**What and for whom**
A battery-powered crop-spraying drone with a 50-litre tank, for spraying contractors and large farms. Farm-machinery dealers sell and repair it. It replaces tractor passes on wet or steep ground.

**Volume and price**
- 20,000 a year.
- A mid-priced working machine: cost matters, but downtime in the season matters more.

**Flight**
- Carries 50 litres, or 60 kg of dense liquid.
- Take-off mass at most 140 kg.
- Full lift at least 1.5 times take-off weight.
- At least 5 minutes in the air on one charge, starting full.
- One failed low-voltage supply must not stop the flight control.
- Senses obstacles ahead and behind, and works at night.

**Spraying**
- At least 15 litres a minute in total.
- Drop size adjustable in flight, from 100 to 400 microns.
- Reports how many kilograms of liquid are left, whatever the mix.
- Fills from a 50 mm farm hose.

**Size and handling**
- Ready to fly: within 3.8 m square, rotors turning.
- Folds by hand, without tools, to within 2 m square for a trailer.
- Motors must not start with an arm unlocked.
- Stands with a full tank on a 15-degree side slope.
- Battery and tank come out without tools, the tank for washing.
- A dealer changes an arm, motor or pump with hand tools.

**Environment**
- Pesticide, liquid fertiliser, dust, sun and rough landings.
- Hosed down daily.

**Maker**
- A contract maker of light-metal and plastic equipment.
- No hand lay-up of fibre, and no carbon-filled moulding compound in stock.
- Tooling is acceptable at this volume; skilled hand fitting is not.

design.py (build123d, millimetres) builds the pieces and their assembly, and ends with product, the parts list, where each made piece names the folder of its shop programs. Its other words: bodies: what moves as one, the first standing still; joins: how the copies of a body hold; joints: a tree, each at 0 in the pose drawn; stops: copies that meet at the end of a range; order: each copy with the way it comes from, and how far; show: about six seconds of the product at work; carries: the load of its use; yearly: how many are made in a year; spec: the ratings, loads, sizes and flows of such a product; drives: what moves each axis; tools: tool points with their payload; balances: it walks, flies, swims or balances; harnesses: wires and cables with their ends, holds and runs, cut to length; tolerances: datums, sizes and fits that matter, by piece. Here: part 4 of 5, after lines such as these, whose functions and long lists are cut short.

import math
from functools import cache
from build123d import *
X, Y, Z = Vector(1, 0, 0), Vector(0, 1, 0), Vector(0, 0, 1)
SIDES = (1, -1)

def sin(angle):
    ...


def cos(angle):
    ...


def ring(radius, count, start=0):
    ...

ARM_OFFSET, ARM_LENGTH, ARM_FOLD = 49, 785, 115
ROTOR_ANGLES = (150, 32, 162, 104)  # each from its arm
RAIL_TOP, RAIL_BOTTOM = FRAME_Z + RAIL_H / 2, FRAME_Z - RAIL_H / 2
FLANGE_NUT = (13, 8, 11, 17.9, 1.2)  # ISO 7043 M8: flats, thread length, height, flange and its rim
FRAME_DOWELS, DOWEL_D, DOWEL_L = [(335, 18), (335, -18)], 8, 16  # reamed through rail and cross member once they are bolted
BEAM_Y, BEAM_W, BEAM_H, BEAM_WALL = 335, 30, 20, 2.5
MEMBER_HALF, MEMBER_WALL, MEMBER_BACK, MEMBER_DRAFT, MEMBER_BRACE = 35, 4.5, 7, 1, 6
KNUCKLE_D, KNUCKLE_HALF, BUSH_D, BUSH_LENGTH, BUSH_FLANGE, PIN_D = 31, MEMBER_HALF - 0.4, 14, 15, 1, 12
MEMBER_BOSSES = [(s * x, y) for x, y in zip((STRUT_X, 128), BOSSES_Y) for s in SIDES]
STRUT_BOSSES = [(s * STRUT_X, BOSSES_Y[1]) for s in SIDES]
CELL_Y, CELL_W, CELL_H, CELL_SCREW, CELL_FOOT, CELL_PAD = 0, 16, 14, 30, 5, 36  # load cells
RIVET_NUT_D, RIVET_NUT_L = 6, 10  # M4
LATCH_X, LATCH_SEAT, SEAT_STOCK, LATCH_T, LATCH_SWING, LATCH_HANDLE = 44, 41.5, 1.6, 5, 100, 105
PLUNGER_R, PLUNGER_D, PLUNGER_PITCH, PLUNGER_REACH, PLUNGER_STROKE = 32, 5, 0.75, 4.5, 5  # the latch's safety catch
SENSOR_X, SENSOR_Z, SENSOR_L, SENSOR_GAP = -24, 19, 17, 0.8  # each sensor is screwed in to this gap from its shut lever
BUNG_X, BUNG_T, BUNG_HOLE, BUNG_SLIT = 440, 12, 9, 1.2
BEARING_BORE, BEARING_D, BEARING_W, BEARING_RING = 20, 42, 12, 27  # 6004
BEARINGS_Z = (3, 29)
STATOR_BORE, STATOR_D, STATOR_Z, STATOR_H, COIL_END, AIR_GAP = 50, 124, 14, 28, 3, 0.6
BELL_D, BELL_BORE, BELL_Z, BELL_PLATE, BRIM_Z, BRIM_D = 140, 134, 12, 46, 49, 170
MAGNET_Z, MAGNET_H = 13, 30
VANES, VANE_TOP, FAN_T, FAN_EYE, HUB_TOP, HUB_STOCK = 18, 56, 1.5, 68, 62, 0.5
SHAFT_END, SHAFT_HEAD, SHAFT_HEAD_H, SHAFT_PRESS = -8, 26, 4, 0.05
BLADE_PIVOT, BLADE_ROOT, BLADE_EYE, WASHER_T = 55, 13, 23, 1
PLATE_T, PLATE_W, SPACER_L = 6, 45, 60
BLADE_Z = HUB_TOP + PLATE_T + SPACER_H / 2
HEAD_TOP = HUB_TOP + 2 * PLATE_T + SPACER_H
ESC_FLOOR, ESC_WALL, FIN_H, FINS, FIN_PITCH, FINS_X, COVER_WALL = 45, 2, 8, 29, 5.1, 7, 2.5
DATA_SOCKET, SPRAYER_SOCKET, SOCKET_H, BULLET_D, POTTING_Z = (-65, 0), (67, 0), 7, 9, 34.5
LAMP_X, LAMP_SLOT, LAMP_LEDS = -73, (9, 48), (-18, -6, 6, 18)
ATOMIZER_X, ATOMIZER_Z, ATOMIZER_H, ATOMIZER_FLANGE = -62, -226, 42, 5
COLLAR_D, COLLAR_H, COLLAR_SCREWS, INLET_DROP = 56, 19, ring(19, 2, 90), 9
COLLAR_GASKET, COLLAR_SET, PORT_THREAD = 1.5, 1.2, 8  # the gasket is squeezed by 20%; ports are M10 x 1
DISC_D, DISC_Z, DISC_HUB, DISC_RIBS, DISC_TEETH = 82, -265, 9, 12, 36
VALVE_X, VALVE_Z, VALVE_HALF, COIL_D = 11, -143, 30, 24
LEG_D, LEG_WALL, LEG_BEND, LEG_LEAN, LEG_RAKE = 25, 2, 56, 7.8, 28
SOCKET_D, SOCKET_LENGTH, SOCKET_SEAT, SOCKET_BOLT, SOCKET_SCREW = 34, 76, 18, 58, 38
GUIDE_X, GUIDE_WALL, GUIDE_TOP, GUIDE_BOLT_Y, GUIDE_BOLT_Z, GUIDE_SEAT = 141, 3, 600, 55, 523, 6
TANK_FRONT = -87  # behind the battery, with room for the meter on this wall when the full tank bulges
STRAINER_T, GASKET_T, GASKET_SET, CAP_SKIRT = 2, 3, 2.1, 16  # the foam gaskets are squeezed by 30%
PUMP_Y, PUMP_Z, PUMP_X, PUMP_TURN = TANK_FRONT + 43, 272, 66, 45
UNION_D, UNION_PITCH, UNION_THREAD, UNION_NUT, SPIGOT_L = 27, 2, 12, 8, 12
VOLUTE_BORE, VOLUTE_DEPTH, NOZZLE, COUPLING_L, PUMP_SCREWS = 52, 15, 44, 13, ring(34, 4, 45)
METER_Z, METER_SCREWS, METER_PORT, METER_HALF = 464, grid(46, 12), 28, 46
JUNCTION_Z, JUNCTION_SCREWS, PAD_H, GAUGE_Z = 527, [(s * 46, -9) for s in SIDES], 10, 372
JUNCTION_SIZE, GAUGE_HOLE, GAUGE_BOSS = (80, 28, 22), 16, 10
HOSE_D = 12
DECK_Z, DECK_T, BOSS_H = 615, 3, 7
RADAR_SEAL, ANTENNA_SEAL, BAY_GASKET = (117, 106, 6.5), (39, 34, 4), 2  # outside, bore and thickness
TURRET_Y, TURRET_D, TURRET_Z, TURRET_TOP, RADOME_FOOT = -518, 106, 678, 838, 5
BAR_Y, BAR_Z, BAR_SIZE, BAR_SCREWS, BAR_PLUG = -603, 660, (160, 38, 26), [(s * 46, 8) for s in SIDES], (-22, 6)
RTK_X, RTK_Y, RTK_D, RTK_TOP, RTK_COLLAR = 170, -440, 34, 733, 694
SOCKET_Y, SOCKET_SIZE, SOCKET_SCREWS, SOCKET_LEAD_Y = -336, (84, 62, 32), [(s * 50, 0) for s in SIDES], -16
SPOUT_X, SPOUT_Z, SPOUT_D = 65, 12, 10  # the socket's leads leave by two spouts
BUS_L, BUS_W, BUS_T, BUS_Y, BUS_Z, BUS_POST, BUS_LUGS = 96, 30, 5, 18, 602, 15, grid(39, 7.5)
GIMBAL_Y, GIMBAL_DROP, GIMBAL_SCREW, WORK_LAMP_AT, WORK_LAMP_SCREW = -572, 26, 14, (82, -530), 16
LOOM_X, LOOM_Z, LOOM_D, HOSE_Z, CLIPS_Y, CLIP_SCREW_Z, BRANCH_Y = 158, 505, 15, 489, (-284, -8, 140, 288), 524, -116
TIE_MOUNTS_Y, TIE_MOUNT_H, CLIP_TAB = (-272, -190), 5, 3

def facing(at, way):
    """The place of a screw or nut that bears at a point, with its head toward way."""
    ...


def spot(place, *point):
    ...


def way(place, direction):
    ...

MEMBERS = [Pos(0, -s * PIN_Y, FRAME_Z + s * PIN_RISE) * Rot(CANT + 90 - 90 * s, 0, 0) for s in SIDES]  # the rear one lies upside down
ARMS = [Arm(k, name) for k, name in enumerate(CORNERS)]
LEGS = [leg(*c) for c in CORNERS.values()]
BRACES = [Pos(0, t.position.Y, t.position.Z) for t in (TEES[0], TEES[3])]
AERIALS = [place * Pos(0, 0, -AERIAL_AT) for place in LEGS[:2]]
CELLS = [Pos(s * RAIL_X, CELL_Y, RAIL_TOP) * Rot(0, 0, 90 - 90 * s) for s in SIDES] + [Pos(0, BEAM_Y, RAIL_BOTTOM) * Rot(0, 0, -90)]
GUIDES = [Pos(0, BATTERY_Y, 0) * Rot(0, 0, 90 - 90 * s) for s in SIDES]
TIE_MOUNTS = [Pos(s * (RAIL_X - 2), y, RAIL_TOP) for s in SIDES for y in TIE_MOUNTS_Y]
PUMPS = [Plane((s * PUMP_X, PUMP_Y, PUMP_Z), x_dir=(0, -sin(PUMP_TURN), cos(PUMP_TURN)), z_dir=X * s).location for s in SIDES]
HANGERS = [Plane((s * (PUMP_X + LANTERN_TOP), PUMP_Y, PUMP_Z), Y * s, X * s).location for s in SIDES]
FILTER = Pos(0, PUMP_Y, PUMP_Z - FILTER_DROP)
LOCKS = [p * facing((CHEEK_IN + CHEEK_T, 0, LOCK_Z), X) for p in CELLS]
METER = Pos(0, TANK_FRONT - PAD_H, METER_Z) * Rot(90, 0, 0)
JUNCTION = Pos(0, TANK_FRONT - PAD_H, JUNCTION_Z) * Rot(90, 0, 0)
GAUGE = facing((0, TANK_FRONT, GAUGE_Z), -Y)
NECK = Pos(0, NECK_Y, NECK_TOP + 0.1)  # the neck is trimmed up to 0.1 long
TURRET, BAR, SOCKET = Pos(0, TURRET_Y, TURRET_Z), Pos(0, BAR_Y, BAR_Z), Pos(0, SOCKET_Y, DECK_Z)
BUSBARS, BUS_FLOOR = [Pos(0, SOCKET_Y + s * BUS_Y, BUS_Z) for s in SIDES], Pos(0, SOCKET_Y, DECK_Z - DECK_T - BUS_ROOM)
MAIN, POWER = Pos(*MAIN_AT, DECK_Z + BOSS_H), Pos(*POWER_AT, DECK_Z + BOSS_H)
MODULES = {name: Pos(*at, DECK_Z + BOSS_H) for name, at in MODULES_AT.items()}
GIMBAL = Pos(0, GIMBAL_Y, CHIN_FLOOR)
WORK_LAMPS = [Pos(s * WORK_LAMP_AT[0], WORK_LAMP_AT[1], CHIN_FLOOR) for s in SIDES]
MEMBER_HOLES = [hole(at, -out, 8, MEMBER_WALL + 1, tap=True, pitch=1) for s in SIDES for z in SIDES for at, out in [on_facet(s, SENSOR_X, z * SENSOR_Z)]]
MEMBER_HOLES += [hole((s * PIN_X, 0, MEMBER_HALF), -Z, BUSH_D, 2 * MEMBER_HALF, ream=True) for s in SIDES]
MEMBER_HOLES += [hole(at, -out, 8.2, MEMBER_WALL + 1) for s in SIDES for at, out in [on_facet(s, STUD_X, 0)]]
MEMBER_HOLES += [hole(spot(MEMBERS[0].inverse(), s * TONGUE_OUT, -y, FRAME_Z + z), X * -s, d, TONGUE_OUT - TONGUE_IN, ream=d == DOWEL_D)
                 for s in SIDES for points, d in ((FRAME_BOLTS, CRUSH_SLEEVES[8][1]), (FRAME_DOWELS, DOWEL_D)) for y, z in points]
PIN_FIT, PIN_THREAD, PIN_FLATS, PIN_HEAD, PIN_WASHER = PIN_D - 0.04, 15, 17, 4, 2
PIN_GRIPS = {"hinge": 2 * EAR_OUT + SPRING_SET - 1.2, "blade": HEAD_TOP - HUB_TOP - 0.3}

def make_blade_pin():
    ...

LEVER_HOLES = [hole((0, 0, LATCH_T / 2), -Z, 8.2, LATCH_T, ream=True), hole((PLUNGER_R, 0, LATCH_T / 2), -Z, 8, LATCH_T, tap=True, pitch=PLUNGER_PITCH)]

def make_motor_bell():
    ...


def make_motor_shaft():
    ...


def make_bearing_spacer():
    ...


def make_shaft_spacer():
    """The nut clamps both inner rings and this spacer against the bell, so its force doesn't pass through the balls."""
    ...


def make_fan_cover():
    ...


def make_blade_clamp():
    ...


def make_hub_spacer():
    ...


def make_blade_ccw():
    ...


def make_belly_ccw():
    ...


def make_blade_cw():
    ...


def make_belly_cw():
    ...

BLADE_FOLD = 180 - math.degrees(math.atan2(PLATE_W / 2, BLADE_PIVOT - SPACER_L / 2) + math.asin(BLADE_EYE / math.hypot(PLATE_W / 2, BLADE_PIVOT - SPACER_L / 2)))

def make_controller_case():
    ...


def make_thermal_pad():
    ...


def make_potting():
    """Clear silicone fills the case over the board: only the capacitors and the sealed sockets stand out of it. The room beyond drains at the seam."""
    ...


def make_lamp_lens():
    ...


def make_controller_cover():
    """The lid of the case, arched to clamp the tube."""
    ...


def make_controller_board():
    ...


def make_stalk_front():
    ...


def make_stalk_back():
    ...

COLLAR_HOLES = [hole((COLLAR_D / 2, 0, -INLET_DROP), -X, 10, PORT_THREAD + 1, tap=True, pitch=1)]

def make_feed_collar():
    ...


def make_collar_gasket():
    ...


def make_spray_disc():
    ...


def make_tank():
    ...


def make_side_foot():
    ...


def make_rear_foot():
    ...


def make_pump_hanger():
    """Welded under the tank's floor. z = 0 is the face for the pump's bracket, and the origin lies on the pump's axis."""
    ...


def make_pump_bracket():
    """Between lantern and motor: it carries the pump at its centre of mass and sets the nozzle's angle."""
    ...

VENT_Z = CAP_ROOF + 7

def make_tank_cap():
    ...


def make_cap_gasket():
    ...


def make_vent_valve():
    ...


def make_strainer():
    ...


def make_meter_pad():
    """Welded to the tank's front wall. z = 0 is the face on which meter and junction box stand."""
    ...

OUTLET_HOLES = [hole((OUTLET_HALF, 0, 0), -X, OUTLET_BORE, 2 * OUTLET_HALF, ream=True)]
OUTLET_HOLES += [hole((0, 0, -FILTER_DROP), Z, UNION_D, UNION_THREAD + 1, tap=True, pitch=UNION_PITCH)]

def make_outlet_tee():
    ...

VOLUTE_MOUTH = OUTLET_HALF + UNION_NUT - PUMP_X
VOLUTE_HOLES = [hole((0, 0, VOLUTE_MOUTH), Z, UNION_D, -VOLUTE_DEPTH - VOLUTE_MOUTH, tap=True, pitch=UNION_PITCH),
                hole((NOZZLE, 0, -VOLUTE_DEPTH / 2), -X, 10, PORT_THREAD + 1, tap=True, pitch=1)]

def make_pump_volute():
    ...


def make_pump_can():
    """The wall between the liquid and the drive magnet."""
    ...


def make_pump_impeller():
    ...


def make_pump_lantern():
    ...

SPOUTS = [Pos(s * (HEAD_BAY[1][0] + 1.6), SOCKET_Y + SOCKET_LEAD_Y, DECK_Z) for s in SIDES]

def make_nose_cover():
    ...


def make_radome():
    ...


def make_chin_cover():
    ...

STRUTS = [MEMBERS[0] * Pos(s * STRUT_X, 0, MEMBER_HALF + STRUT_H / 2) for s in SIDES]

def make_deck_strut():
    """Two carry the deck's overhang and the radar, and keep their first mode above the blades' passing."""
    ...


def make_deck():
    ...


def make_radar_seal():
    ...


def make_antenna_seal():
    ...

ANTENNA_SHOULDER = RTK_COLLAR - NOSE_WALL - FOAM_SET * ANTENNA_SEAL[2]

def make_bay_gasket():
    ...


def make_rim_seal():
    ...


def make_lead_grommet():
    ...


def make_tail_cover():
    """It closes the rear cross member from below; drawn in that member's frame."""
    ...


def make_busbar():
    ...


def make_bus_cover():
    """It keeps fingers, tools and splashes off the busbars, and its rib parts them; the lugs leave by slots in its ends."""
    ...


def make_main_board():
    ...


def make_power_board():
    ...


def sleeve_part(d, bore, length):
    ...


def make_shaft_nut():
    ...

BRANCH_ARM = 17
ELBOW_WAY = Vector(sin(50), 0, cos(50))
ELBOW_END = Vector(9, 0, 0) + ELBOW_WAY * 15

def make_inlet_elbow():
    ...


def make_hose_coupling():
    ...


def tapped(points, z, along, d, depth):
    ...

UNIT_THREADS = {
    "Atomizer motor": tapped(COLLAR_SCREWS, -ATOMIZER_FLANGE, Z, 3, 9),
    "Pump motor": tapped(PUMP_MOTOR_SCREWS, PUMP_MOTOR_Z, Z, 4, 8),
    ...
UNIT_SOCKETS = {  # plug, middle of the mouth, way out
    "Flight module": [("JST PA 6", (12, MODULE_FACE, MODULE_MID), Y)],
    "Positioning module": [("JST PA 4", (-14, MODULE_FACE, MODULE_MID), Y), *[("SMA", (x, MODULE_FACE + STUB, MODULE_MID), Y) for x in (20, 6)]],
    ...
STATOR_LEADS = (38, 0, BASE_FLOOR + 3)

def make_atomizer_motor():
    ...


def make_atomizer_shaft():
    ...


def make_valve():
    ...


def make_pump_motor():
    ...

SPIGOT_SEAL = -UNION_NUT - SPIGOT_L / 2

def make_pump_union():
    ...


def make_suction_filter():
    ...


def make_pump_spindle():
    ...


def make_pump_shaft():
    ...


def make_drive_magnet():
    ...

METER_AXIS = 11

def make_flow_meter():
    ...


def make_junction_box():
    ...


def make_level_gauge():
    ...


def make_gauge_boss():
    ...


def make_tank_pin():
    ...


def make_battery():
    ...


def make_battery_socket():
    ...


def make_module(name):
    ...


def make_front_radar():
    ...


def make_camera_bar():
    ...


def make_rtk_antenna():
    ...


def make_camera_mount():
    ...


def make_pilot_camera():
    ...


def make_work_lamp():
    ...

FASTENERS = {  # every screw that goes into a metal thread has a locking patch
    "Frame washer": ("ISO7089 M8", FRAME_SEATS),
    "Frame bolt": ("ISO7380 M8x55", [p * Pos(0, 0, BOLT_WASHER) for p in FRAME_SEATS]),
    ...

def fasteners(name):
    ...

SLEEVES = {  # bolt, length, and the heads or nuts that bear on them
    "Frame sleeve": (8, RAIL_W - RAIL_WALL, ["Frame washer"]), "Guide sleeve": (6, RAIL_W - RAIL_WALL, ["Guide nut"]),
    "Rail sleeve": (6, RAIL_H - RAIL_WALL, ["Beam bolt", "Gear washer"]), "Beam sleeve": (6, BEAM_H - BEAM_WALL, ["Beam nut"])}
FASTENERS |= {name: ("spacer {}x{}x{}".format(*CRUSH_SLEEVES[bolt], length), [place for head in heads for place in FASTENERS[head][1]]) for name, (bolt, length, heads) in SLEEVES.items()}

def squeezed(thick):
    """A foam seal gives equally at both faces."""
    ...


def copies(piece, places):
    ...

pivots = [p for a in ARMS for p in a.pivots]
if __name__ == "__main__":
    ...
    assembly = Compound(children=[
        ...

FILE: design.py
        *copies(make_bearing_spacer(), [a.motor * Pos(0, 0, BEARINGS_Z[0] + BEARING_W) for a in ARMS]),  # Bearing spacer
        *copies(make_shaft_spacer(), [a.motor * Pos(0, 0, BEARINGS_Z[0] + BEARING_W) for a in ARMS]),  # Shaft spacer
        *copies(make_motor_bell(), [a.rotor for a in ARMS]),  # Motor bell
        *copies(sleeve_part(BELL_BORE - 0.1, STATOR_D + 2 * AIR_GAP, MAGNET_H), [a.rotor * Pos(0, 0, MAGNET_Z) for a in ARMS]),  # Magnet ring
        *copies(make_motor_shaft(), [a.rotor for a in ARMS]),  # Motor shaft
        *copies(make_shaft_nut(), [a.rotor * Pos(0, 0, BEARINGS_Z[0]) for a in ARMS]),  # Shaft nut
        *copies(make_fan_cover(), [a.rotor * Pos(0, 0, VANE_TOP) for a in ARMS]),  # Fan cover
        *copies(make_blade_clamp(), [a.rotor * Pos(0, 0, z) for a in ARMS for z in (HUB_TOP, HEAD_TOP - PLATE_T)]),  # Blade clamp
        *copies(make_hub_spacer(), [a.rotor * Pos(0, 0, HUB_TOP + PLATE_T) for a in ARMS]),  # Hub spacer
        *copies(make_blade_cw(), [p * Pos(0, 0, BLADE_Z) for a in ARMS if a.hand < 0 for p in a.pivots]),  # Blade CW
        *copies(make_blade_ccw(), [p * Pos(0, 0, BLADE_Z) for a in ARMS if a.hand > 0 for p in a.pivots]),  # Blade CCW
        *copies(make_belly_cw(), [p * Pos(0, 0, BLADE_Z) for a in ARMS if a.hand < 0 for p in a.pivots]),  # Belly CW
        *copies(make_belly_ccw(), [p * Pos(0, 0, BLADE_Z) for a in ARMS if a.hand > 0 for p in a.pivots]),  # Belly CCW
        *copies(sleeve_part(BUSH_D, PIN_D + 0.03, BLADE_ROOT - 1), [p * Pos(0, 0, BLADE_Z - (BLADE_ROOT - 1) / 2) for p in pivots]),  # Blade bush
        *copies(sleeve_part(42, PIN_D + 0.2, WASHER_T), [p * facing((0, 0, BLADE_Z + s * BLADE_ROOT / 2), Z * s) for p in pivots for s in (-1, 1)]),  # Blade washer
        *copies(make_blade_pin(), [p * facing((0, 0, HUB_TOP), -Z) for p in pivots]),  # Blade pin
        *copies(make_controller_case(), [a.esc for a in ARMS]),  # Controller case
        *copies(make_controller_cover(), [a.esc for a in ARMS]),  # Controller cover
        *copies(make_controller_board(), [a.board for a in ARMS]),  # Controller board
        *copies(make_thermal_pad(), [a.board for a in ARMS]),  # Thermal pad
        *copies(make_potting(), [a.esc for a in ARMS]),  # Potting
        *copies(make_lamp_lens(), [a.esc * Pos(LAMP_X, 0, ESC_FLOOR + ESC_WALL) for a in ARMS]),  # Lamp lens
        *copies(make_stalk_front(), [a.tip for a in ARMS]),  # Stalk front
        *copies(make_stalk_back(), [a.tip for a in ARMS]),  # Stalk back
        *copies(make_valve(), [a.tip * Pos(VALVE_X, 0, VALVE_Z) for a in ARMS]),  # Valve
        *copies(make_atomizer_motor(), [a.atomizer for a in ARMS]),  # Atomizer motor
        *copies(make_atomizer_shaft(), [a.atomizer for a in ARMS]),  # Atomizer shaft
        *copies(make_feed_collar(), [a.collar for a in ARMS]),  # Feed collar
        *copies(make_collar_gasket(), [a.collar * Pos(0, 0, -COLLAR_GASKET) for a in ARMS]),  # Collar gasket
        *copies(make_inlet_elbow(), [a.collar * Pos(COLLAR_D / 2, 0, -INLET_DROP) for a in ARMS]),  # Inlet elbow
        *copies(make_spray_disc(), [a.disc for a in ARMS]),  # Spray disc
        Pos(0, 0, 0) * make_tank(),  # Tank-1
        *copies(make_side_foot(), CELLS[:2]),  # Side foot
        CELLS[2] * make_rear_foot(),  # Rear foot-1
        *copies(make_tank_pin(), LOCKS),  # Tank pin
        NECK * make_tank_cap(),  # Tank cap-1
        NECK * Pos(0, 0, VENT_Z) * make_vent_valve(),  # Vent valve-1
        *copies(make_cap_gasket(), [NECK * Pos(0, 0, z - (GASKET_T - GASKET_SET) / 2) for z in (0, GASKET_SET + STRAINER_T)]),  # Cap gasket
        NECK * Pos(0, 0, GASKET_SET) * make_strainer(),  # Strainer-1
        METER * make_meter_pad(),  # Meter pad-1
        METER * make_flow_meter(),  # Flow meter-1
        JUNCTION * make_junction_box(),  # Junction box-1
        GAUGE * make_gauge_boss(),  # Gauge boss-1
        GAUGE * make_level_gauge(),  # Level gauge-1
        Pos(0, PUMP_Y, PUMP_Z) * make_outlet_tee(),  # Outlet tee-1
        *copies(make_pump_union(), [p * Pos(0, 0, VOLUTE_MOUTH) for p in PUMPS]),  # Pump union
        *copies(Torus(11.85, 1), [p * Pos(0, 0, VOLUTE_MOUTH + SPIGOT_SEAL) for p in PUMPS]),  # Spigot O ring
        FILTER * make_suction_filter(),  # Suction filter-1
        *copies(make_pump_hanger(), HANGERS),  # Pump hanger
        *copies(make_pump_bracket(), HANGERS),  # Pump bracket
        *copies(make_pump_volute(), PUMPS),  # Pump volute
        *copies(make_hose_coupling(), [p * Pos(NOZZLE, 0, -VOLUTE_DEPTH / 2) for p in PUMPS]),  # Hose coupling
        *copies(make_pump_can(), PUMPS),  # Pump can
        *copies(Torus(27.75, 0.75), [p * Pos(0, 0, 0.58) for p in PUMPS]),  # Pump O ring
        *copies(make_pump_spindle(), PUMPS),  # Pump spindle
        *copies(make_pump_impeller(), PUMPS),  # Pump impeller
        *copies(sleeve_part(25, 12.05, 14), [p * Pos(0, 0, 2) for p in PUMPS]),  # Impeller magnet
        *copies(make_drive_magnet(), PUMPS),  # Drive magnet
        *copies(make_pump_lantern(), PUMPS),  # Pump lantern
        *copies(make_pump_motor(), PUMPS),  # Pump motor
        *copies(make_pump_shaft(), PUMPS),  # Pump shaft
        Pos(0, 0, 0) * make_deck(),  # Deck-1
        *copies(make_deck_strut(), STRUTS),  # Deck strut
        Pos(0, 0, 0) * make_rim_seal(),  # Rim seal-1
        SOCKET * squeezed(BAY_GASKET) * make_bay_gasket(),  # Bay gasket-1
        *copies(make_lead_grommet(), SPOUTS),  # Lead grommet
        TURRET * Pos(0, 0, RADOME_FOOT) * squeezed(RADAR_SEAL[2]) * make_radar_seal(),  # Radar seal-1
        *copies(make_antenna_seal(), [Pos(s * RTK_X, RTK_Y, ANTENNA_SHOULDER) * squeezed(ANTENNA_SEAL[2]) for s in SIDES]),  # Antenna seal
        BAR * Pos(*BAR_PLUG, 0.75) * Torus(9, 1),  # Bar O ring-1
        Pos(0, 0, 0) * make_nose_cover(),  # Nose cover-1
        Pos(0, 0, 0) * make_chin_cover(),  # Chin cover-1
        MEMBERS[1] * make_tail_cover(),  # Tail cover-1
        TURRET * make_front_radar(),  # Front radar-1
        TURRET * make_radome(),  # Radome-1
        BAR * make_camera_bar(),  # Camera bar-1
        *copies(make_rtk_antenna(), [Pos(s * RTK_X, RTK_Y, DECK_Z) for s in SIDES]),  # RTK antenna
        GIMBAL * make_camera_mount(),  # Camera mount-1
        GIMBAL * Pos(0, 0, -GIMBAL_DROP) * make_pilot_camera(),  # Pilot camera-1
        *copies(make_work_lamp(), WORK_LAMPS),  # Work lamp
        SOCKET * make_battery_socket(),  # Battery socket-1
        *copies(make_busbar(), BUSBARS),  # Busbar
        BUS_FLOOR * make_bus_cover(),  # Bus cover-1
        MAIN * make_main_board(),  # Main board-1
        POWER * make_power_board(),  # Power board-1
        MODULES["Flight module"] * make_module("Flight module"),  # Flight module-1
        MODULES["Positioning module"] * make_module("Positioning module"),  # Positioning module-1
        MODULES["Radio module"] * make_module("Radio module"),  # Radio module-1
        GUIDES[0] * make_battery(),  # Battery-1
        *fasteners("Frame sleeve"),  # Frame sleeve
        *fasteners("Guide sleeve"),  # Guide sleeve
        *fasteners("Rail sleeve"),  # Rail sleeve
        *fasteners("Beam sleeve"),  # Beam sleeve
        *fasteners("Frame washer"),  # Frame washer
        *fasteners("Frame bolt"),  # Frame bolt
        *fasteners("Frame nut"),  # Frame nut
        *fasteners("Beam bolt"),  # Beam bolt
        *fasteners("Beam nut"),  # Beam nut
        *fasteners("Gear washer"),  # Gear washer
        *fasteners("Gear screw"),  # Gear screw
        *fasteners("Leg bolt"),  # Leg bolt
        *fasteners("Leg nut"),  # Leg nut
        *fasteners("Tee screw"),  # Tee screw
        *fasteners("Antenna screw"),  # Antenna screw
        *fasteners("Hanger screw"),  # Hanger screw
        *fasteners("Guide bolt"),  # Guide bolt
        *fasteners("Guide nut"),  # Guide nut
        *fasteners("Cell screw"),  # Cell screw
        *fasteners("Clip screw"),  # Clip screw
        *fasteners("Stud nut"),  # Stud nut
        *fasteners("Hinge washer"),  # Hinge washer
        *fasteners("Hinge nut"),  # Hinge nut
        *fasteners("Stop screw"),  # Stop screw
        *fasteners("Sleeve screw"),  # Sleeve screw
        *fasteners("Clamp screw"),  # Clamp screw
        *fasteners("Motor screw"),  # Motor screw
        *fasteners("Fan screw"),  # Fan screw
        *fasteners("Hub screw"),  # Hub screw
        *fasteners("Pivot washer"),  # Pivot washer
        *fasteners("Blade nut"),  # Blade nut
        *fasteners("Pod screw"),  # Pod screw
        *fasteners("Case screw"),  # Case screw
        *fasteners("Controller screw"),  # Controller screw
        *fasteners("Stalk screw"),  # Stalk screw
        *fasteners("Collar screw"),  # Collar screw
        *fasteners("Disc nut"),  # Disc nut
        *fasteners("Pump screw"),  # Pump screw
        *fasteners("Pump motor screw"),  # Pump motor screw
        *fasteners("Bracket screw"),  # Bracket screw
        *fasteners("Meter screw"),  # Meter screw
        *fasteners("Deck screw"),  # Deck screw
        *fasteners("Strut screw"),  # Strut screw
        *fasteners("Bar screw"),  # Bar screw
        *fasteners("Tail screw"),  # Tail screw
        *fasteners("Unit screw"),  # Unit screw
        *fasteners("RTK screw"),  # RTK screw
        *fasteners("Post screw"),  # Post screw
        *fasteners("Lug screw"),  # Lug screw
        *fasteners("Bus cover screw"),  # Bus cover screw
        *fasteners("Board screw"),  # Board screw
        *fasteners("Nose screw"),  # Nose screw
        *fasteners("Chin screw"),  # Chin screw
        *fasteners("Camera screw"),  # Camera screw
    ])


# ---------------------------------------------------------------- wiring

# The boards' headers, with their nets from pin 1 on
ARM_DATA = "DRIVE_H DRIVE_L SCREEN"
SPRAYER_PLUG = "SPRAY_52V DISC_SPEED GND VALVE"
SUPPLY_PLUG = "+12V_A GND +12V_B GND BUS_VOLTS"
MAIN_PLUGS = {
    "supply": SUPPLY_PLUG,
    "front left": f"{ARM_DATA} FRAME_12V GND LATCH_1",
    "front right": f"{ARM_DATA} FRAME_12V GND LATCH_2",
    "rear right": f"{ARM_DATA} FRAME_12V GND LATCH_3 FRAME_12V GND WEIGHT_2 FRAME_12V GND WEIGHT_3",
    "rear left": f"{ARM_DATA} FRAME_12V GND LATCH_4 FRAME_12V GND WEIGHT_1 FRAME_12V GND SENSE_H SENSE_L",
    "Flight module": "FLIGHT_12V GND SENSE_H SENSE_L DRIVE_H DRIVE_L",
    "Positioning module": "FLIGHT_12V GND SENSE_H SENSE_L",
    "Radio module": "FLIGHT_12V GND SENSE_H SENSE_L",
    "Front radar": "NOSE_12V GND SENSE_H SENSE_L",
    "Camera bar": "NOSE_12V GND SENSE_H SENSE_L",
    "chin": "CHIN_12V GND SENSE_H SENSE_L CHIN_12V LAMPS CHIN_12V LAMPS",
    "tank": "TANK_12V GND TANK_A TANK_B",
    "battery": "SENSE_H SENSE_L"}
WORLD = Location()
COLOURS = {"GND": "black", "DRIVE_H": "yellow", "DRIVE_L": "green", "SENSE_H": "white", "SENSE_L": "blue", "TANK_A": "violet", "TANK_B": "brown", "U": "yellow", "V": "blue", "W": "orange"}
HEAVY, PHASE_WIRE, BULLET = "AWG6 silicone", "16 mm2 silicone", {"by": "bullet", "amps": 150, "mm2": 16}  # 6.5 mm plugs, whose silicone boots seal on the potting
UNIT_AMPS = {"Flight module": 0.45, "Positioning module": 0.2, "Radio module": 0.5, "Front radar": 1.25, "Camera bar": 0.35}
CUTS = {  # free lengths, in the order of a harness's runs
    "front loom": (22, 599, 100, 78, 116, 116, 118, 175, 115),
    "rear right loom": (98, 216, 63, 150, 46, 105, 690, 95, 88, 116, 116, 118, 175, 85, 90, 160, 175, 63),
    "rear left loom": (98, 216, 63, 150, 46, 105, 690, 95, 88, 116, 116, 118, 175, 85, 90, 160, 170, 112, 160),
    "phases": (160, 87, 87, 87), "sprayer leads": (230, 41, 130), "front hose": (152, 684, 466), "rear hose": (92, 149, 149, 682, 466), "feed": (65,),
    "meter lead": (13,), "gauge lead": (49,), "riser": (120,), "delivery": (92,), "pump lead": (160, 99), "pump supply": (265, 84, 150), "tank data": (315, 84, 170),
    "module lead": (50,), "radar lead": (75,), "camera bar lead": (225,), "auxiliary supply": (118,), "battery data": (105,), "12 V supply": (90,),
    "chin leads": (115, 95, 115, 115), "left positioning coax": (58,), "right positioning coax": (305,), "left radio coax": (60, 215, 102, 135), "right radio coax": (60, 250)}


def point(place, *at):
    return list(spot(place, *at))


def end(on, by, place, at, out, **more):
    return {"on": on, "by": by, "at": point(place, *at), "out": list(way(place, out)), **more}

def plugged(unit, place, copy=1, socket=0, **more):
    plug, at, out = UNIT_SOCKETS[unit][socket]
    return end(f"{unit}-{copy}", plug, place, at, out, row=list(way(place, Y if out.X else X)), **more)


def hold(place, at, along, **by):
    return {"at": point(place, *at), "along": list(way(place, Vector(along).normalized())), **by}


def header(board, number, **more):
    return {"board": board, "ref": f"J{number}", **more}


def main_plug(name):
    return header("Main board-1", list(MAIN_PLUGS).index(name) + 1, keyed="lead length and label")


def colour(net):
    return COLOURS.get(net, "red" if "2V" in net else "grey")


def cores(nets, amps, first, second):
    """Net, pin, pin, colour and current of each core; only supplies and returns carry the load."""
    loaded = lambda net: "2V" in net or net in ("GND", "VALVE", "LAMPS")
    return [[net, str(first + k), str(second + k), colour(net), amps if loaded(net) else 0.02] for k, net in enumerate(nets.split())]


def wires(size, a, b, nets, amps, first=1):
    return [[net, f"{a}.{i}", f"{b}.{k}", f"{size} {tint}", load] for net, i, k, tint, load in cores(nets, amps, first, 1)]


def cable(size, d, a, b, nets, amps=0.03, first=1):
    return {"kind": f"{len(nets.split())}x{size} cable", "d": d, "from": a, "to": b, "cores": cores(nets, amps, first, 1)}


def harness(name, after, ends, holds, runs, cover=None, **content):
    """The first run is the trunk, and takes the cover."""
    cuts, laid = next(iter(lengths) for kind, lengths in CUTS.items() if set(kind.split()) <= set(name.split())), []
    for run in runs:
        via = [item for stop in run[:-1] for item in ((stop, next(cuts)) if isinstance(stop, str) else (list(stop),))] + run[-1:]
        laid.append({"via": via, "cover": cover} if cover and not laid else via)
    return {"name": name, "after": after, "ends": ends, "holds": holds, "runs": laid, **content}


def link(name, after, a, b, via=(), holds=None, **content):
    return harness(name, after, {"a": a, "b": b}, holds or {}, [["a", *via, "b"]], **content)


HOSE = [{"kind": "black EPDM hose", "d": HOSE_D, "from": "a", "to": "b"}]
ARM_HOSE = [HOSE[0] | {"kind": "white EPDM hose"}]
FEED_HOSE = [HOSE[0] | {"kind": "white PVC hose"}]
COAX = [{"kind": "coax RG178", "d": 1.8, "from": "a", "to": "b"}]


def coil(a, start):
    """Loom and hose lie twisted in the tube, and pay out as the arm folds."""
    return [point(a.root, 20 + 50 * k, -a.fold * 14 * sin(start + 80 * (k + 1)), 14 * cos(start + 80 * (k + 1))) for k in range(8)]


def rail_clips(a, z):
    return {f"clip {k + 1}": hold(WORLD, (a.side * LOOM_X, y, z), Y, by=f"Rail clip-{k + 1 + len(CLIPS_Y) * (a.side < 0)}") for k, y in enumerate(CLIPS_Y)}


def arm_loom(a):
    """Supply and data to one speed controller, with the frame's sensors on its way."""
    s, board, plug = a.side, a.one("Controller board"), MAIN_PLUGS[a.name].split()
    lug = next(k for k, (x, y) in enumerate(BUS_LUGS) if x * s > 0 and y * a.end > 0)
    ends = {pole: end(f"Lug screw-{len(BUS_LUGS) * k + lug + 1}", "ring M5", BUSBARS[k], BUS_LUGS[lug], X * s, row=[0, 0, -1], amps=100) for k, pole in enumerate(("plus", "minus"))}
    ends |= {"main": main_plug(a.name) | {"after": "Board screw-1"}, "pad +": header(board, 1, **BULLET), "pad -": header(board, 2, **BULLET),
             "data": end(board, "M8 4", a.board, (*DATA_SOCKET, SOCKET_H), Z, exit=list(way(a.esc, -X))),
             "latch": end(a.one("Latch sensor"), "lead", a.root, spot(a.root.inverse() * a.sensor_back, 0, 0, 3) - X * 4, -X)}
    holds = {"bung": hold(a.root, (BUNG_X - 2.5, 0, BUNG_HOLE), X, by=a.one("Cable bung"))}
    cables = [cable("0.14 twisted screened", 3.8, "main", "data", ARM_DATA), cable(0.14, 3.5, "main", "latch", " ".join(plug[3:6]), first=4)]
    branches = [["plus", "fork"], ["minus", "fork"], ["bung", "pad +"], ["bung", "pad -"], ["bung", "data"]]
    if a.end < 0:
        holds |= {"fork": hold(a.member, (s * 112, 16, 12), (s * 0.5, -1, 0)), "tie": hold(a.member, (s * 124, -2, 12.5), (s * 0.8, -1, 0), tie="Cross member-1")}
        trunk = ["fork", "tie", point(a.member, s * 165, -33, 8), *coil(a, 0), "bung"]
        branches += [["main", (s * 104, -425, 655), (s * 116, -392, 620), (s * 108, -360, 590), "fork"], ["fork", point(a.member, s * 112, -4, -14), "latch"]]
    else:
        cell = 1 + (s < 0)
        ends["cell"] = end(f"Load cell-{cell}", "lead", CELLS[cell - 1], (0, -s * (CELL_SCREW + 6), 2.5), Y * -s)
        holds |= {"fork": hold(WORLD, (s * 120, -342, 556), (s * 0.3, 0, -1)), "side": hold(WORLD, (s * LOOM_X, -70, LOOM_Z), Y), **rail_clips(a, LOOM_Z),
                  "tail": hold(WORLD, (s * LOOM_X, 185, LOOM_Z), Y), "tape": hold(WORLD, (s * 108, BEAM_Y + 5, RAIL_BOTTOM + 2), (-s, 1, 0), by="tape", on="Tank beam-1")}
        trunk = ["fork", "clip 1", "side", "clip 2", "clip 3", "tail", "clip 4", point(a.member, s * 125, 4, -14), point(a.member, s * 160, -35, -8),
                 *coil(a, 0), "bung"]
        branches += [["main", (s * 106, -404, 660), (s * 128, -388, 620), "fork"], ["side", (s * 162, -72, 535), (s * 176, -64, 545), "cell"], ["clip 4", "tape", point(a.member, s * 108, 0, 8), "latch"]]
        cables.append(cable(0.14, 3.5, "main", "cell", " ".join(plug[6:9]), first=7))
        if s < 0:
            ends["rear cell"] = end("Load cell-3", "lead", CELLS[2], (0, -CELL_SCREW - 6, 2.5), -Y)
            holds["beam"] = hold(WORLD, (-90, BEAM_Y - BEAM_W / 2 - 2, RAIL_BOTTOM - 3), X, by="tape", on="Tank beam-1")
            branches.append(["tail", "beam", "rear cell"])
            cables.append(cable(0.14, 3.5, "main", "rear cell", " ".join(plug[9:]), first=10))
        else:
            ends["radar"] = plugged("Rear radar", BRACES[1])
            holds |= {f"leg {k + 1}": hold(LEGS[a.k], (-LEG_D / 2 - 2, 0, z), -Z, tie="Landing loop-1") for k, z in enumerate((-110, -220))}
            branches.append(["tail", "leg 1", "leg 2", point(BRACES[1], 170, -22, -20), "radar"])
            cables.append(cable("0.14 twisted", 3.9, "main", "radar", " ".join(plug[9:]), 1, 10))
    supply = [[net, f"{pole}.1", f"pad {sign}.1", f"{HEAVY} {colour(net)}", 78] for net, pole, sign in (("+52V", "plus", "+"), ("GND", "minus", "-"))]
    return harness(f"{a.name} loom", a.one("Cable bung"), ends, holds, [trunk, *branches], "braid", wires=supply, cables=cables)


def tip_harnesses(a):
    board, s, tip = a.one("Controller board"), a.side, a.tip
    leads = {str(k + 1): point(a.motor * Pos(STATOR_LEADS), *at) for k, at in enumerate(ring(4.5, 3, 60))}
    phases = harness(f"{a.name} phases", a.one("Latch screw"), {"motor": end(a.one("Stator"), "lead", a.motor, STATOR_LEADS, -Z, pins=leads), **{p: header(board, 4 + k, **BULLET) for k, p in enumerate("UVW")}},
                     {"fork": hold(tip, (-85, 0, 10), -X)}, [["motor", point(tip, 26, 0, 20), point(tip, -20, 0, 12), "fork"], *[["fork", p] for p in "UVW"]],
                     wires=[[p, f"{p}.1", f"motor.{k + 1}", f"{PHASE_WIRE} {colour(p)}", 98] for k, p in enumerate("UVW")])
    supply, speed, ground, switched = SPRAYER_PLUG.split()
    sprayer = harness(f"{a.name} sprayer leads", a.one("Valve"),
                      {"board": end(board, "M8 4", a.board, (*SPRAYER_SOCKET, SOCKET_H), Z, exit=list(way(a.esc, X))), "valve": end(a.one("Valve"), "lead", tip, (-6, 0, VALVE_Z + COIL_D / 2), Z),
                       "disc": end(a.one("Atomizer motor"), "lead", a.atomizer, (-8, 0, ATOMIZER_H), Z), "fork": hold(tip, (-3, 0, -92), -Z, by="splice", body=f"{a.name} arm")}, {},
                      [["board", point(tip, -90, a.fold * 17, -4), point(tip, -22, a.fold * 10, -15), point(tip, -2, 0, -38), "fork"], ["fork", "valve"],
                       ["fork", point(tip, -56, 0, -130), "disc"]], "sleeve",
                      wires=[[net, start, stop, f"AWG22 {colour(net)}", amps] for net, start, stop, amps in (
                          (supply, "board.1", "fork.1", 3), (supply, "fork.1", "disc.1", 2.9), (speed, "board.2", "disc.2", 0.02), (ground, "board.3", "disc.3", 2.9),
                          (supply, "fork.1", "valve.1", 0.1), (switched, "board.4", "valve.2", 0.1))])
    clips = {name: clip for name, clip in rail_clips(a, HOSE_Z).items() if (clip["at"][1] - BRANCH_Y) * a.end > 0}
    holds = {**clips, "bung": hold(a.root, (BUNG_X - 2.5, 0, -BUNG_HOLE), X, by=a.one("Cable bung"))}
    via = [*clips, (s * 150, 350, 485) if a.end > 0 else (s * 152, -365, 520), point(a.member, s * 150, -2, a.end * 6), point(a.member, s * 185, -33, a.end * 10),
           *coil(a, 180), "bung", point(a.esc, -60, 0, -15), point(a.esc, 60, 0, -15), point(tip, -36, 0, -6), point(tip, 16, 0, -40)]
    branch = end(f"Hose branch-{1 + (s < 0)}", "fitting", WORLD, (s * LOOM_X, BRANCH_Y + a.end * BRANCH_ARM, HOSE_Z), Y * a.end)
    inlet, outlet = (end(a.one("Valve"), "fitting", tip, (VALVE_X, 0, VALVE_Z + k * VALVE_HALF), Z * k) for k in SIDES)
    elbow = end(a.one("Inlet elbow"), "fitting", a.collar * Pos(COLLAR_D / 2, 0, -INLET_DROP), ELBOW_END, ELBOW_WAY)
    return [phases, sprayer, link(f"{a.name} hose", a.one("Cable bung"), branch, inlet, via, holds, cables=ARM_HOSE), link(f"{a.name} feed", a.one("Valve"), outlet, elbow, cables=FEED_HOSE)]


PUMP_SIDES = {"left": 1, "right": 2}


def tank_harnesses():
    """The tank lifts out once its three pins, two plugs and two self-closing couplings are off."""
    half, low, sensing = JUNCTION_SIZE[0] / 2, -JUNCTION_SIZE[1] / 2, MAIN_PLUGS["tank"]
    made = [link("meter lead", "@tank", end("Junction box-1", "lead", JUNCTION, (0, low, METER_AXIS), -Y), end("Flow meter-1", "lead", METER, (0, 36, METER_AXIS), Y),
                 cables=[cable("0.14 twisted", 3.9, "a", "b", sensing, 0.2)]),
            link("gauge lead", "@tank", end("Flow meter-1", "lead", METER, (0, -36, 4), -Y), end("Level gauge-1", "lead", WORLD, (0, TANK_FRONT - GAUGE_BOSS - 7, GAUGE_Z + 9), Z),
                 cables=[cable(0.14, 3.5, "a", "b", "TANK_12V GND LEVEL")])]
    feeds = (("pump supply", header("Power board-1", 2), cable(0.75, 5.6, "a", "b", "GND PUMP_52V", 5.8), [(141, -382, 664)]),
             ("tank data", main_plug("tank"), cable("0.14 twisted", 3.9, "a", "b", MAIN_PLUGS["tank"], 0.3), [(-95, -410, 674), (-130, -404, 668)]))
    for (side, n), s, (name, source, lead, over) in zip(PUMP_SIDES.items(), SIDES, feeds):
        ties = {f"tie {k + 1}": hold(p, (0, 0, TIE_MOUNT_H + lead["d"] / 2), Y, tie=f"Tie mount-{k + 1}") for k, p in enumerate(TIE_MOUNTS) if p.position.X * s > 0}
        made += [link(f"{side} riser", "@tank", end(f"Hose coupling-{n}", "fitting", PUMPS[n - 1], (NOZZLE + COUPLING_L, 0, -VOLUTE_DEPTH / 2), X),
                      end("Flow meter-1", "fitting", METER, (s * METER_PORT, -METER_HALF, METER_AXIS), -Y), cables=HOSE),
                 link(f"{side} delivery", "@tank", end("Flow meter-1", "fitting", METER, (s * (METER_HALF + 4), HOSE_Z - METER_Z, METER_AXIS), X * s),
                      end(f"Hose branch-{n}", "fitting", WORLD, (s * (LOOM_X - BRANCH_ARM), BRANCH_Y, HOSE_Z), X * -s), cables=HOSE),
                 link(f"{side} pump lead", "@tank", end("Junction box-1", "lead", JUNCTION, (s * half, -9, 15), X * s), plugged("Pump motor", PUMPS[n - 1], n),
                      [(s * 82, TANK_FRONT - 13, 510), (s * 104, TANK_FRONT - 5, 480), "tape"], {"tape": hold(WORLD, (s * 108, TANK_FRONT, 410), -Z, by="tape", on="Tank-1")},
                      cables=[cable("0.75 twisted", 6.5, "a", "b", "PUMP_52V GND TANK_A TANK_B", 2.9)]),
                 link(name, "@tank", source, plugged("Junction box", JUNCTION, socket=n - 1), [*over, (s * 141, -400, 618), (s * 160, -360, 565), *ties, (s * 158, -122, 538)],
                      ties, cables=[lead])]
    return made


def nose_harnesses():
    after, units = "Board screw-1", {**MODULES, "Front radar": TURRET, "Camera bar": BAR}
    made = [link(f"{unit.lower()} lead", after, main_plug(unit), plugged(unit, place), [(-59, -495, 650), (-57, -552, 634)] if place is BAR else [], cover="twisted",
                 wires=wires("AWG26", "a", "b", MAIN_PLUGS[unit], UNIT_AMPS[unit])) for unit, place in units.items()]
    taps = [end("Battery socket-1", "lead", SOCKET, (s * SPOUT_X, SOCKET_LEAD_Y, SPOUT_Z), X * s, row=[0, 1, 0]) for s in SIDES]
    made += [link("auxiliary supply", after, taps[0], header("Power board-1", 1), [(73, -356, 640), (112, -350, 660)], wires=wires("AWG16 silicone", "a", "b", "GND +52V", 8)),
             link("battery data", after, taps[1], main_plug("battery"), [(-74, -366, 634), (-60, -386, 648)], cover="twisted", wires=wires("AWG26", "a", "b", MAIN_PLUGS["battery"], 0)),
             link("12 V supply", after, header("Power board-1", 3), main_plug("supply"), [(76, -372, 668)], wires=wires("AWG20", "a", "b", SUPPLY_PLUG, 4))]
    lamps = {f"lamp {k + 1}": plugged("Work lamp", place, k + 1) for k, place in enumerate(WORK_LAMPS)}
    nets = MAIN_PLUGS["chin"].split()
    made.append(harness("chin leads", "Camera screw-1", {"main": main_plug("chin") | {"after": "@chin"}, "camera": plugged("Camera mount", GIMBAL), **lamps},
                        {"fork": hold(WORLD, (0, -505, 575), (0, -1, -1))}, [["main", (10, -466, 645), (4, -477, 614), "fork"], *[["fork", name] for name in ("camera", *lamps)]], "twisted",
                        wires=wires("AWG26", "main", "camera", " ".join(nets[:4]), 0.35) + [w for k, name in enumerate(lamps) for w in wires("AWG26", "main", name, " ".join(nets[4:6]), 0.5, 5 + 2 * k)]))
    for k, (side, s) in enumerate(zip(("left", "right"), SIDES)):
        across = [(-110, -470, 655), (-30, -464, 668), (70, -464, 668)] if s < 0 else []
        made.append(link(f"{side} positioning coax", after, end(f"RTK antenna-{k + 1}", "lead", WORLD, (s * (RTK_X - ANTENNA_SEAL[0] / 2), RTK_Y, DECK_Z + 18), X * -s),
                         plugged("Positioning module", units["Positioning module"], socket=k + 1, keyed="lead length"), across, cables=COAX))
        holds = {"leg": hold(LEGS[k], (0, -s * (SOCKET_D / 2 + 0.3), -66), Z, tie=f"Leg socket {'AB'[k]}-1")}
        via = ["leg", (s * 150, -392, 480)]
        if s > 0:
            holds |= {f"tape {i + 1}": hold(MEMBERS[0], (x, 0.5, 5), -X, by="tape", on="Cross member-1") for i, x in enumerate((50, -50))}
            via += ["tape 1", "tape 2"]
        made.append(link(f"{side} radio coax", after, end(f"Radio antenna-{k + 1}", "lead", AERIALS[k], (26, 0, 38), Z),
                         plugged("Radio module", units["Radio module"], socket=k + 1, keyed="lead length"), [*via, (-128 + 7 * s, -398, 606)], holds, cables=COAX))
    return made


# Rails. +52V: battery, 480 A, and 800 A for 10 s, by the socket and busbars. Loaded hover takes 295 A and full thrust 780 A, which the flight module allows for 5 s.
#   In hover an AWG6 pair takes 68 A to each speed controller, whose bridge gives its motor 90 A a phase; at the rated torque 78 and 98 A, at the peak 190 and 173 A.
#   The lift feeders have no fuses, as a blown one would drop the aircraft: the pack compares its current with the sum that the controllers report.
#   SPRAY_52V (4 A fuse) comes from each controller, and reaches its atomizer and valve by the sprayer leads.
#   The socket's auxiliary leads have a 12 A fuse in the socket, and go to the power board.
#   PUMP_52V: power board, 8 A fuse, by the pump supply and the junction box to both pump motors, 2.9 A each.
#   +12V_A and +12V_B: power board, 4 A each. Either keeps FLIGHT (three modules) alive. Behind fuses, A also feeds NOSE (front radar, camera bar),
#   and B feeds CHIN (pilot camera with its servo, lamps), FRAME (latch sensors, load cells, rear radar) and TANK (flow meter, level gauge).
# Data. The screened DRIVE bus joins only flight module and controllers; the tank has a line of its own; the SENSE bus joins all other units.
#   Latch sensors and load cells go to the main board's inputs.
# Stop. The flight module alone arms and stops the motors, by checked messages; without the radio it flies home. Pumps and valves shut when their messages cease.
#   The battery's own switch cuts the supply.
HARNESSES = [*[h for a in ARMS for h in (arm_loom(a), *tip_harnesses(a))], *tank_harnesses(), *nose_harnesses()]


# ---------------------------------------------------------------- product

BLACK, GREY, NYLON, DIE_CAST = "#1d1f21 plastic", "#7d8489 plastic", "PA6-GF30", "aluminium A380"
BLACK_PAINT, PALE_PAINT, ANODISED = "#202224 paint", "#a9adb0 paint", "black anodised aluminium"
MADE = {
    "Cross member": (DIE_CAST, BLACK_PAINT), "Left rail": ("aluminium 6061-T6", ANODISED), "Right rail": ("aluminium 6061-T6", ANODISED),
    "Tank beam": ("aluminium 6061-T6", BLACK_PAINT), "Battery guide": (NYLON, BLACK), "Landing loop": ("aluminium 6061-T6", BLACK_PAINT),
    "Leg socket A": (DIE_CAST, BLACK_PAINT), "Leg socket B": (DIE_CAST, BLACK_PAINT), "Front brace": ("aluminium 6061-T6", BLACK_PAINT),
    "Rear brace": ("aluminium 6061-T6", BLACK_PAINT), "Tee clamp": (NYLON, BLACK), "Tee back": (NYLON, BLACK), "Arm sleeve": (DIE_CAST, BLACK_PAINT),
    "Hinge pin": ("stainless steel 420", "stainless steel"), "Latch lever": ("stainless steel 304", BLACK_PAINT), "Cable bung": ("rubber EPDM", "black rubber"),
    "Mount saddle": (DIE_CAST, BLACK_PAINT), "Mount cap": (DIE_CAST, BLACK_PAINT), "Left pod": (NYLON, BLACK), "Right pod": (NYLON, BLACK),
    "Motor base": (DIE_CAST, "#4a4d50 paint"), "Bearing spacer": ("stainless steel 420", "stainless steel"), "Shaft spacer": ("stainless steel 420", "stainless steel"),
    "Motor bell": (DIE_CAST, PALE_PAINT),
    "Motor shaft": ("stainless steel 420", "stainless steel"), "Fan cover": ("aluminium 5052-H32", "aluminium"), "Blade clamp": ("aluminium 6061-T6", "aluminium"),
    "Hub spacer": ("aluminium 6061-T6", "aluminium"),
    **{f"{layer} {hand}": (NYLON, "#8d8b86 plastic") for layer in ("Blade", "Belly") for hand in ("CW", "CCW")},
    "Blade pin": ("stainless steel 420", "stainless steel"), "Controller case": (DIE_CAST, "#34373a paint"), "Controller cover": ("PA6-GF30 V0", BLACK),
    "Controller board": ("FR4", "green plastic"), "Lamp lens": ("PC", "#1fa860 plastic"), "Stalk front": (NYLON, BLACK), "Stalk back": (NYLON, BLACK), "Feed collar": ("PPS-GF40", BLACK),
    "Collar gasket": ("rubber EPDM", "black rubber"), "Spray disc": ("PPS-GF40", BLACK), "Tank": ("HDPE", "#ecebe6 plastic"), "Tank cap": ("PP", BLACK), "Cap gasket": ("foam", "black rubber"),
    "Strainer": ("PP", BLACK), "Meter pad": ("HDPE", "#ecebe6 plastic"), "Outlet tee": ("HDPE", BLACK),
    "Side foot": ("HDPE", BLACK), "Rear foot": ("HDPE", BLACK), "Pump hanger": ("HDPE", BLACK), "Pump bracket": ("stainless steel 304", "stainless steel"), "Pump volute": ("PPS-GF40", BLACK),
    "Pump can": ("PPS-GF40", BLACK), "Pump impeller": ("PPS-GF40", "#8a6f4a plastic"), "Pump lantern": ("PPS-GF40", BLACK), "Deck": ("PA6-GF30 V0", BLACK),
    "Nose cover": ("PC", GREY), "Chin cover": ("PC", "#4c5256 plastic"), "Tail cover": (NYLON, BLACK), "Radome": ("ASA", "#565d61 plastic"),
    "Deck strut": ("aluminium 6061-T6", ANODISED), "Radar seal": ("foam", "black rubber"), "Antenna seal": ("foam", "black rubber"), "Bay gasket": ("foam", "black rubber"),
    "Busbar": ("copper", "tin"), "Bus cover": ("PA6-GF30 V0", BLACK), "Main board": ("FR4", "green plastic"), "Power board": ("FR4", "green plastic")}

MOTOR = "frameless outrunner motor 124 x 28, 52 V, 46 rpm/V, 5 kW, 34 N m"
ATOMIZER = "sealed brushless atomizer motor with driver, 52 V 150 W, 15000 rpm"
PUMP_MOTOR = "sealed brushless pump motor with driver, 52 V 150 W, 12000 rpm"
CAMERA = "pilot camera with tilt servo, 12 V 4 W"
PLUNGER = "spring index plunger M8 x 0.75, pin 5, stroke 5, 5 to 12 N"
BOUGHT = {  # what it is, material, finish, grams
    "Arm tube": ("carbon tube 50 x 45 x 762, cut and drilled by its maker", "carbon fibre", "#222326 plastic", 400),
    "Stator": (MOTOR, "steel", "copper", 1650), "Magnet ring": (MOTOR, "steel", "steel", 400),
    "Shaft nut": ("self-locking bearing nut KM4, M20 x 1", "stainless steel", "stainless steel", 19),
    "Hinge bush": ("lined bronze flange bush 12 x 14 x 15", "bronze", "bronze", 7), "Blade bush": ("knurled bronze bush 12 x 14 x 12", "bronze", "bronze", 4),
    "Blade washer": ("PTFE thrust washer 12 x 42 x 1", "PTFE", "white plastic", 3),
    "Hinge spring": ("disc spring DIN 2093 A 25, 25 x 12.2 x 1.5", "stainless steel", "stainless steel", 4.4),
    "Latch plunger": (PLUNGER, "stainless steel", "stainless steel", 8), "Plunger pin": (PLUNGER, "stainless steel", BLACK, 7),
    "Latch stud": ("eccentric stud 10 x 7, M8, with collar", "stainless steel", "stainless steel", 18), "Latch screw": ("shoulder screw 8 x 5.7, M6", "stainless steel", "stainless steel", 12),
    "Latch sensor": ("inductive sensor M8 x 1, 12 V, range 2 mm, NPN open collector, normally open, with lead", "stainless steel", "stainless steel", 8),
    "Sensor nut": ("thin nut ISO 8675 M8 x 1", "stainless steel", "stainless steel", 3),
    "Thermal pad": ("self-adhesive thermal gap pad 44 x 56 x 3.5", "silicone", "#7f93b5 plastic", 18),
    "Potting": ("clear two-part silicone potting compound", "silicone", "clear", 115),
    "Valve": ("solenoid valve 52 V 4 W, normally closed, FKM seat, with hose nuts", "PP", BLACK, 110),
    "Atomizer motor": (ATOMIZER, "aluminium", "#a5582f paint", 270), "Atomizer shaft": (ATOMIZER, "stainless steel", "stainless steel", 27),
    "Inlet elbow": ("elbow M10 x 1 with thread sealant and a nut for 12 mm hose", "PP", BLACK, 4), "Hose branch": ("tee with nuts for 12 mm hose and a fixing tab", "PP", BLACK, 8),
    "Hose coupling": ("straight fitting M10 x 1 with thread sealant and a nut for 12 mm hose", "PP", BLACK, 3),
    "Rail clip": ("twin cable clip 15 and 12", "PA6", BLACK, 6), "Saddle clip": ("saddle clip for 20 mm tube", "stainless steel", BLACK_PAINT, 14),
    "Rivet nut": ("knurled rivet nut M4 with small countersunk head", "stainless steel", "stainless steel", 1),
    "Tie mount": ("self-adhesive cable tie mount 19 x 19", "PA6", BLACK, 1),
    "Rim seal": ("self-adhesive closed-cell EPDM foam strip 6.5 x 5", "foam", "black rubber", 6), "Lead grommet": ("slide-in grommet, bore 10", "rubber EPDM", "black rubber", 2),
    "Load cell": ("double-ended beam load cell 100 kg with overload stop and amplifier, 12 V", "aluminium", "aluminium", 60),
    "Tank pin": ("ball-lock pin 6 x 30", "stainless steel", "stainless steel", 18),
    "Flow meter": ("two-channel electromagnetic flow meter 12 V, 2 x 15 L/min, with hose nuts at its inlets and self-closing couplings at its outlets", "PP", BLACK, 240),
    "Junction box": ("potted junction box, 5 ports", "PA6", BLACK, 60), "Level gauge": ("liquid level probe M16 x 1.5 with FKM seal, 12 V", "PP", BLACK, 15),
    "Gauge boss": ("spin-weld fitting M16 x 1.5", "HDPE", "#ecebe6 plastic", 3), "Vent valve": ("umbrella valve 22", "rubber FKM", "black rubber", 1),
    "Suction filter": ("self-closing filter cartridge M27 x 2, 50 mesh, with FKM seals and drain cock", "PP", BLACK, 24),
    "Pump union": ("plug-in adapter, M27 x 2 with FKM seal to a 25 mm spigot", "PP", BLACK, 15), "Pump spindle": ("ceramic spindle 5 mm with thrust collar", "ceramic", "white plastic", 2),
    "Impeller magnet": ("ring magnet 25 x 12 x 14, 6 poles, sheathed in PPS", "neodymium magnet", BLACK, 36),
    "Drive magnet": ("steel coupling cup with 6 magnet poles, 0.4 N m", "steel", "nickel", 130),
    "Pump motor": (PUMP_MOTOR, "aluminium", BLACK_PAINT, 330), "Pump shaft": (PUMP_MOTOR, "stainless steel", "stainless steel", 11),
    "Front radar": ("phased-array radar 12 V 15 W", "aluminium", "#34373a paint", 620), "Rear radar": ("phased-array radar in its radome, 12 V 12 W", "PC", "#3a3f42 plastic", 640),
    "Camera bar": ("binocular obstacle camera 12 V 4 W", "aluminium", BLACK, 150), "RTK antenna": ("helical GNSS antenna with coax lead", "ASA", "#565d61 plastic", 55),
    "Radio antenna": ("dual-band antenna with coax lead, for 25 mm tube", "ASA", BLACK, 45),
    "Camera mount": (CAMERA, "aluminium", BLACK, 40), "Pilot camera": (CAMERA, "aluminium", "#34373a paint", 25), "Work lamp": ("sealed LED work lamp 12 V 6 W", "aluminium", PALE_PAINT, 35),
    "Flight module": ("sealed flight module with barometer and inertial sensors on dampers, 12 V 5 W", "aluminium", BLACK_PAINT, 90),
    "Positioning module": ("sealed two-antenna RTK receiver 12 V 2 W", "aluminium", BLACK_PAINT, 80), "Radio module": ("sealed data and video radio 12 V 6 W", "aluminium", BLACK_PAINT, 85),
    "Battery socket": ("floating blade battery connector, 2 poles, 80 V 500 A, 900 A for 10 s, with data pins and auxiliary leads behind a 12 A fuse", "PBT", BLACK, 480),
    "Battery": ("lithium battery pack 14S 52 V 40 Ah, 12 C, 20 C for 10 s, with protection board, thermistors, fuse and power switch", "PC", "#33373a plastic", 14700)}


def thread(start, end, d, pitch, male=False):
    return {"male": male, "d": d, "pitch": pitch, "from": list(start), "to": list(end)}


def threads(holes):
    return [thread(h["at"], h["at"] + h["along"] * h["depth"], h["d"], h["pitch"]) for h in holes if h["pitch"]]


THREADS = {name: threads(holes) for name, holes in {
    **UNIT_THREADS, "Cross member": MEMBER_HOLES + tapped(MEMBER_BOSSES + STRUT_BOSSES, MEMBER_HALF, -Z, 4, 11), "Feed collar": COLLAR_HOLES, "Latch lever": LEVER_HOLES,
    "Outlet tee": OUTLET_HOLES, "Pump volute": VOLUTE_HOLES}.items()}
THREADS |= {
    "Shaft nut": [thread((0, 0, 0), (0, 0, -6), 20, 1)], "Motor shaft": [thread((0, 0, SHAFT_END), (0, 0, BEARINGS_Z[0] + 1), 20, 1, True)],
    "Latch stud": [thread((0, 0, 0), (0, 0, -16), 8, 1.25, True)], "Latch screw": [thread((0, 0, 0), (0, 0, -11), 6, 1, True)],
    "Latch sensor": [thread((0, 0, 0), (0, 0, SENSOR_L), 8, 1, True)],
    "Latch plunger": [thread((0, 0, 0), (0, 0, 0.2 - LATCH_T), 8, PLUNGER_PITCH, True)],
    **{name: [thread((0, 0, 0), (-PORT_THREAD, 0, 0), 10, 1, True)] for name in ("Inlet elbow", "Hose coupling")},
    **{f"{name.title()} pin": [thread((0, 0, -grip), (0, 0, -grip - PIN_THREAD), 10, 1.5, True)] for name, grip in PIN_GRIPS.items()},
    "Rivet nut": [thread((0, 0, RIVET_NUT_L), (0, 0, 0), 4, 0.7)], "Sensor nut": [thread((0, 0, 0), (0, 0, 4), 8, 1)],
    "Frame nut": [thread((0, 0, 0), (0, 0, FLANGE_NUT[1]), 8, 1.25)],
    "Atomizer shaft": [thread((0, 0, DISC_Z - ATOMIZER_Z + 0.5), (0, 0, DISC_Z - ATOMIZER_Z - 7), 5, 0.8, True)],
    **{name: [thread((0, 0, 0), (0, 0, UNION_THREAD), UNION_D, UNION_PITCH, True)] for name in ("Pump union", "Suction filter")},
    **{name: [thread((0, 0, GAUGE_BOSS), (0, 0, int(male)), GAUGE_HOLE, 1.5, male)] for name, male in (("Gauge boss", False), ("Level gauge", True))}}

PIECES = {name: {"folder": name.lower().replace(" ", "_"), "material": material, "finish": finish} for name, (material, finish) in MADE.items()}
PIECES |= {name: {"bought": what, "material": material, "finish": finish, "grams": grams} for name, (what, material, finish, grams) in BOUGHT.items()}
PIECES |= {name: {"bought": size, "finish": "stainless steel"} for name, (size, places) in FASTENERS.items()}
PIECES |= {"Outer ring": {"bought": "BEARING 6004"}, "Inner ring": {"bought": "BEARING 6004"}, "Latch washer": {"bought": "DIN137 M8"},
           "Pump O ring": {"bought": "ORING 54x1.5", "material": "rubber FKM"}, "Spigot O ring": {"bought": "ORING 22x2", "material": "rubber FKM"},
           "Bar O ring": {"bought": "ORING 16x2", "material": "rubber EPDM"}}
PIECES |= {name: {"bought": f"round {FASTENERS[name][0]}", "material": "steel", "finish": "zinc steel"} for name in SLEEVES}
PIECES["Frame bolt"] |= {"material": "steel, class 10.9", "finish": "zinc steel"}
PIECES["Frame nut"] = {"bought": "flange locknut ISO 7043 M8 with nylon insert", "material": "steel, class 10", "finish": "zinc steel"}
PIECES["Frame dowel"] = {"bought": f"ISO2338 {DOWEL_D}x{DOWEL_L}", "finish": "stainless steel"}
for name, listed in THREADS.items():
    PIECES[name]["threads"] = listed


def named(piece, count=None):
    return [f"{piece}-{i + 1}" for i in range(count or len(FASTENERS[piece][1]))]


def put(what, source=None, travel=60):
    step = {"put": [what] if isinstance(what, str) else what}
    return step if source is None else {**step, "from": list(source), "travel": travel}


def swung(place, angle):
    return {"turn": {"at": list(place.position), "axis": list(way(place, Z)), "angle": angle}}


def group(name, *steps):
    return {"group": name, "steps": list(steps)}


def hinge(name, on, moves, place, sense=1, **more):
    return {"name": name, "type": "hinge", "on": on, "moves": moves, "at": list(place.position), "axis": list(way(place, Z * sense)), **more}


def section_at(place):
    return "Tank beam-1" if abs(place.position.X) < GUIDE_X else "Left rail-1" if place.position.X > 0 else "Right rail-1"


def arm_bodies(a):
    once = ["Arm sleeve", "Hinge pin", "Hinge spring", "Hinge washer", "Hinge nut", "Latch screw", "Latch washer", "Stop screw", "Arm tube", "Cable bung", "Mount saddle", "Mount cap", "Left pod", "Right pod",
            "Motor base", "Stator", "Bearing spacer", "Controller case", "Controller cover", "Controller board", "Thermal pad", "Potting", "Lamp lens", "Stalk front", "Stalk back", "Valve",
            "Atomizer motor", "Collar gasket", "Feed collar", "Inlet elbow"]
    several = {"Sleeve screw": 2, "Clamp screw": 4, "Motor screw": 4, "Outer ring": 2, "Pod screw": 4, "Case screw": 4, "Controller screw": 4, "Stalk screw": 4, "Collar screw": 2}
    rotor = {"Motor bell": 1, "Magnet ring": 1, "Motor shaft": 1, "Shaft nut": 1, "Shaft spacer": 1, "Inner ring": 2, "Fan cover": 1, "Fan screw": 3, "Blade clamp": 2, "Hub spacer": 1, "Hub screw": 4,
             "Blade pin": 2, "Pivot washer": 2, "Blade nut": 2, "Blade washer": 4}
    return {f"{a.name} arm": [a.one(p) for p in once] + [c for p, n in several.items() for c in a.all(p, n)],
            f"{a.name} lever": [a.one("Latch lever"), a.one("Latch plunger")], f"{a.name} knob": [a.one("Plunger pin")],
            f"{a.name} hub": [c for p, n in rotor.items() for c in a.all(p, n)],
            **{f"{a.name} blade {i + 1}": [a.blade(i), a.blade(i, "Belly"), a.all("Blade bush", 2)[i]] for i in (0, 1)},
            f"{a.name} disc": [a.one(p) for p in ("Atomizer shaft", "Spray disc", "Disc nut")]}


def stowed(a, bearing=None):
    """The latch open and both blades laid together, pointing back along the arm and a little away from the tank."""
    bearing = 180 + 12 * a.fold if bearing is None else bearing
    return {f"{a.name} catch": PLUNGER_STROKE, f"{a.name} latch": LATCH_SWING, f"{a.name} rotor": bearing - 90 - ROTOR_ANGLES[a.k], f"{a.name} blade fold 1": 90, f"{a.name} blade fold 2": -90}

def arm_joints(a):
    """The latch holds an open arm against its stop, and the plunger locks the latch; the hinge's friction holds a folded arm."""
    arm, behind = f"{a.name} arm", ARMS[3 - a.k]
    first = {**stowed(behind, -19 * behind.fold), f"{behind.name} fold": ARM_FOLD} if a.end < 0 else {}  # the rear arms fold first
    return [hinge(f"{a.name} fold", "frame", arm, a.pin, a.fold, range=[0, ARM_FOLD], after=first | stowed(a), holds_by=[a.one("Latch lever"), a.one("Latch stud")]),
            hinge(f"{a.name} latch", arm, f"{a.name} lever", a.lever, range=[0, LATCH_SWING], after={f"{a.name} catch": PLUNGER_STROKE}, holds_by=[a.one("Latch washer"), a.one("Latch lever")]),
            hinge(f"{a.name} catch", f"{a.name} lever", f"{a.name} knob", a.plunger, type="slide", range=[0, PLUNGER_STROKE], holds_by=[a.one("Latch plunger"), a.one("Plunger pin")]),
            hinge(f"{a.name} rotor", arm, f"{a.name} hub", a.motor),
            *[hinge(f"{a.name} blade fold {i + 1}", f"{a.name} hub", f"{a.name} blade {i + 1}", p * Pos(0, 0, BLADE_Z), range=[-round(BLADE_FOLD, 1), round(BLADE_FOLD, 1)],
                    holds_by=[a.all("Blade washer", 4)[2 * i + 1], a.blade(i)]) for i, p in enumerate(a.pivots)],
            hinge(f"{a.name} atomizer", arm, f"{a.name} disc", a.atomizer)]
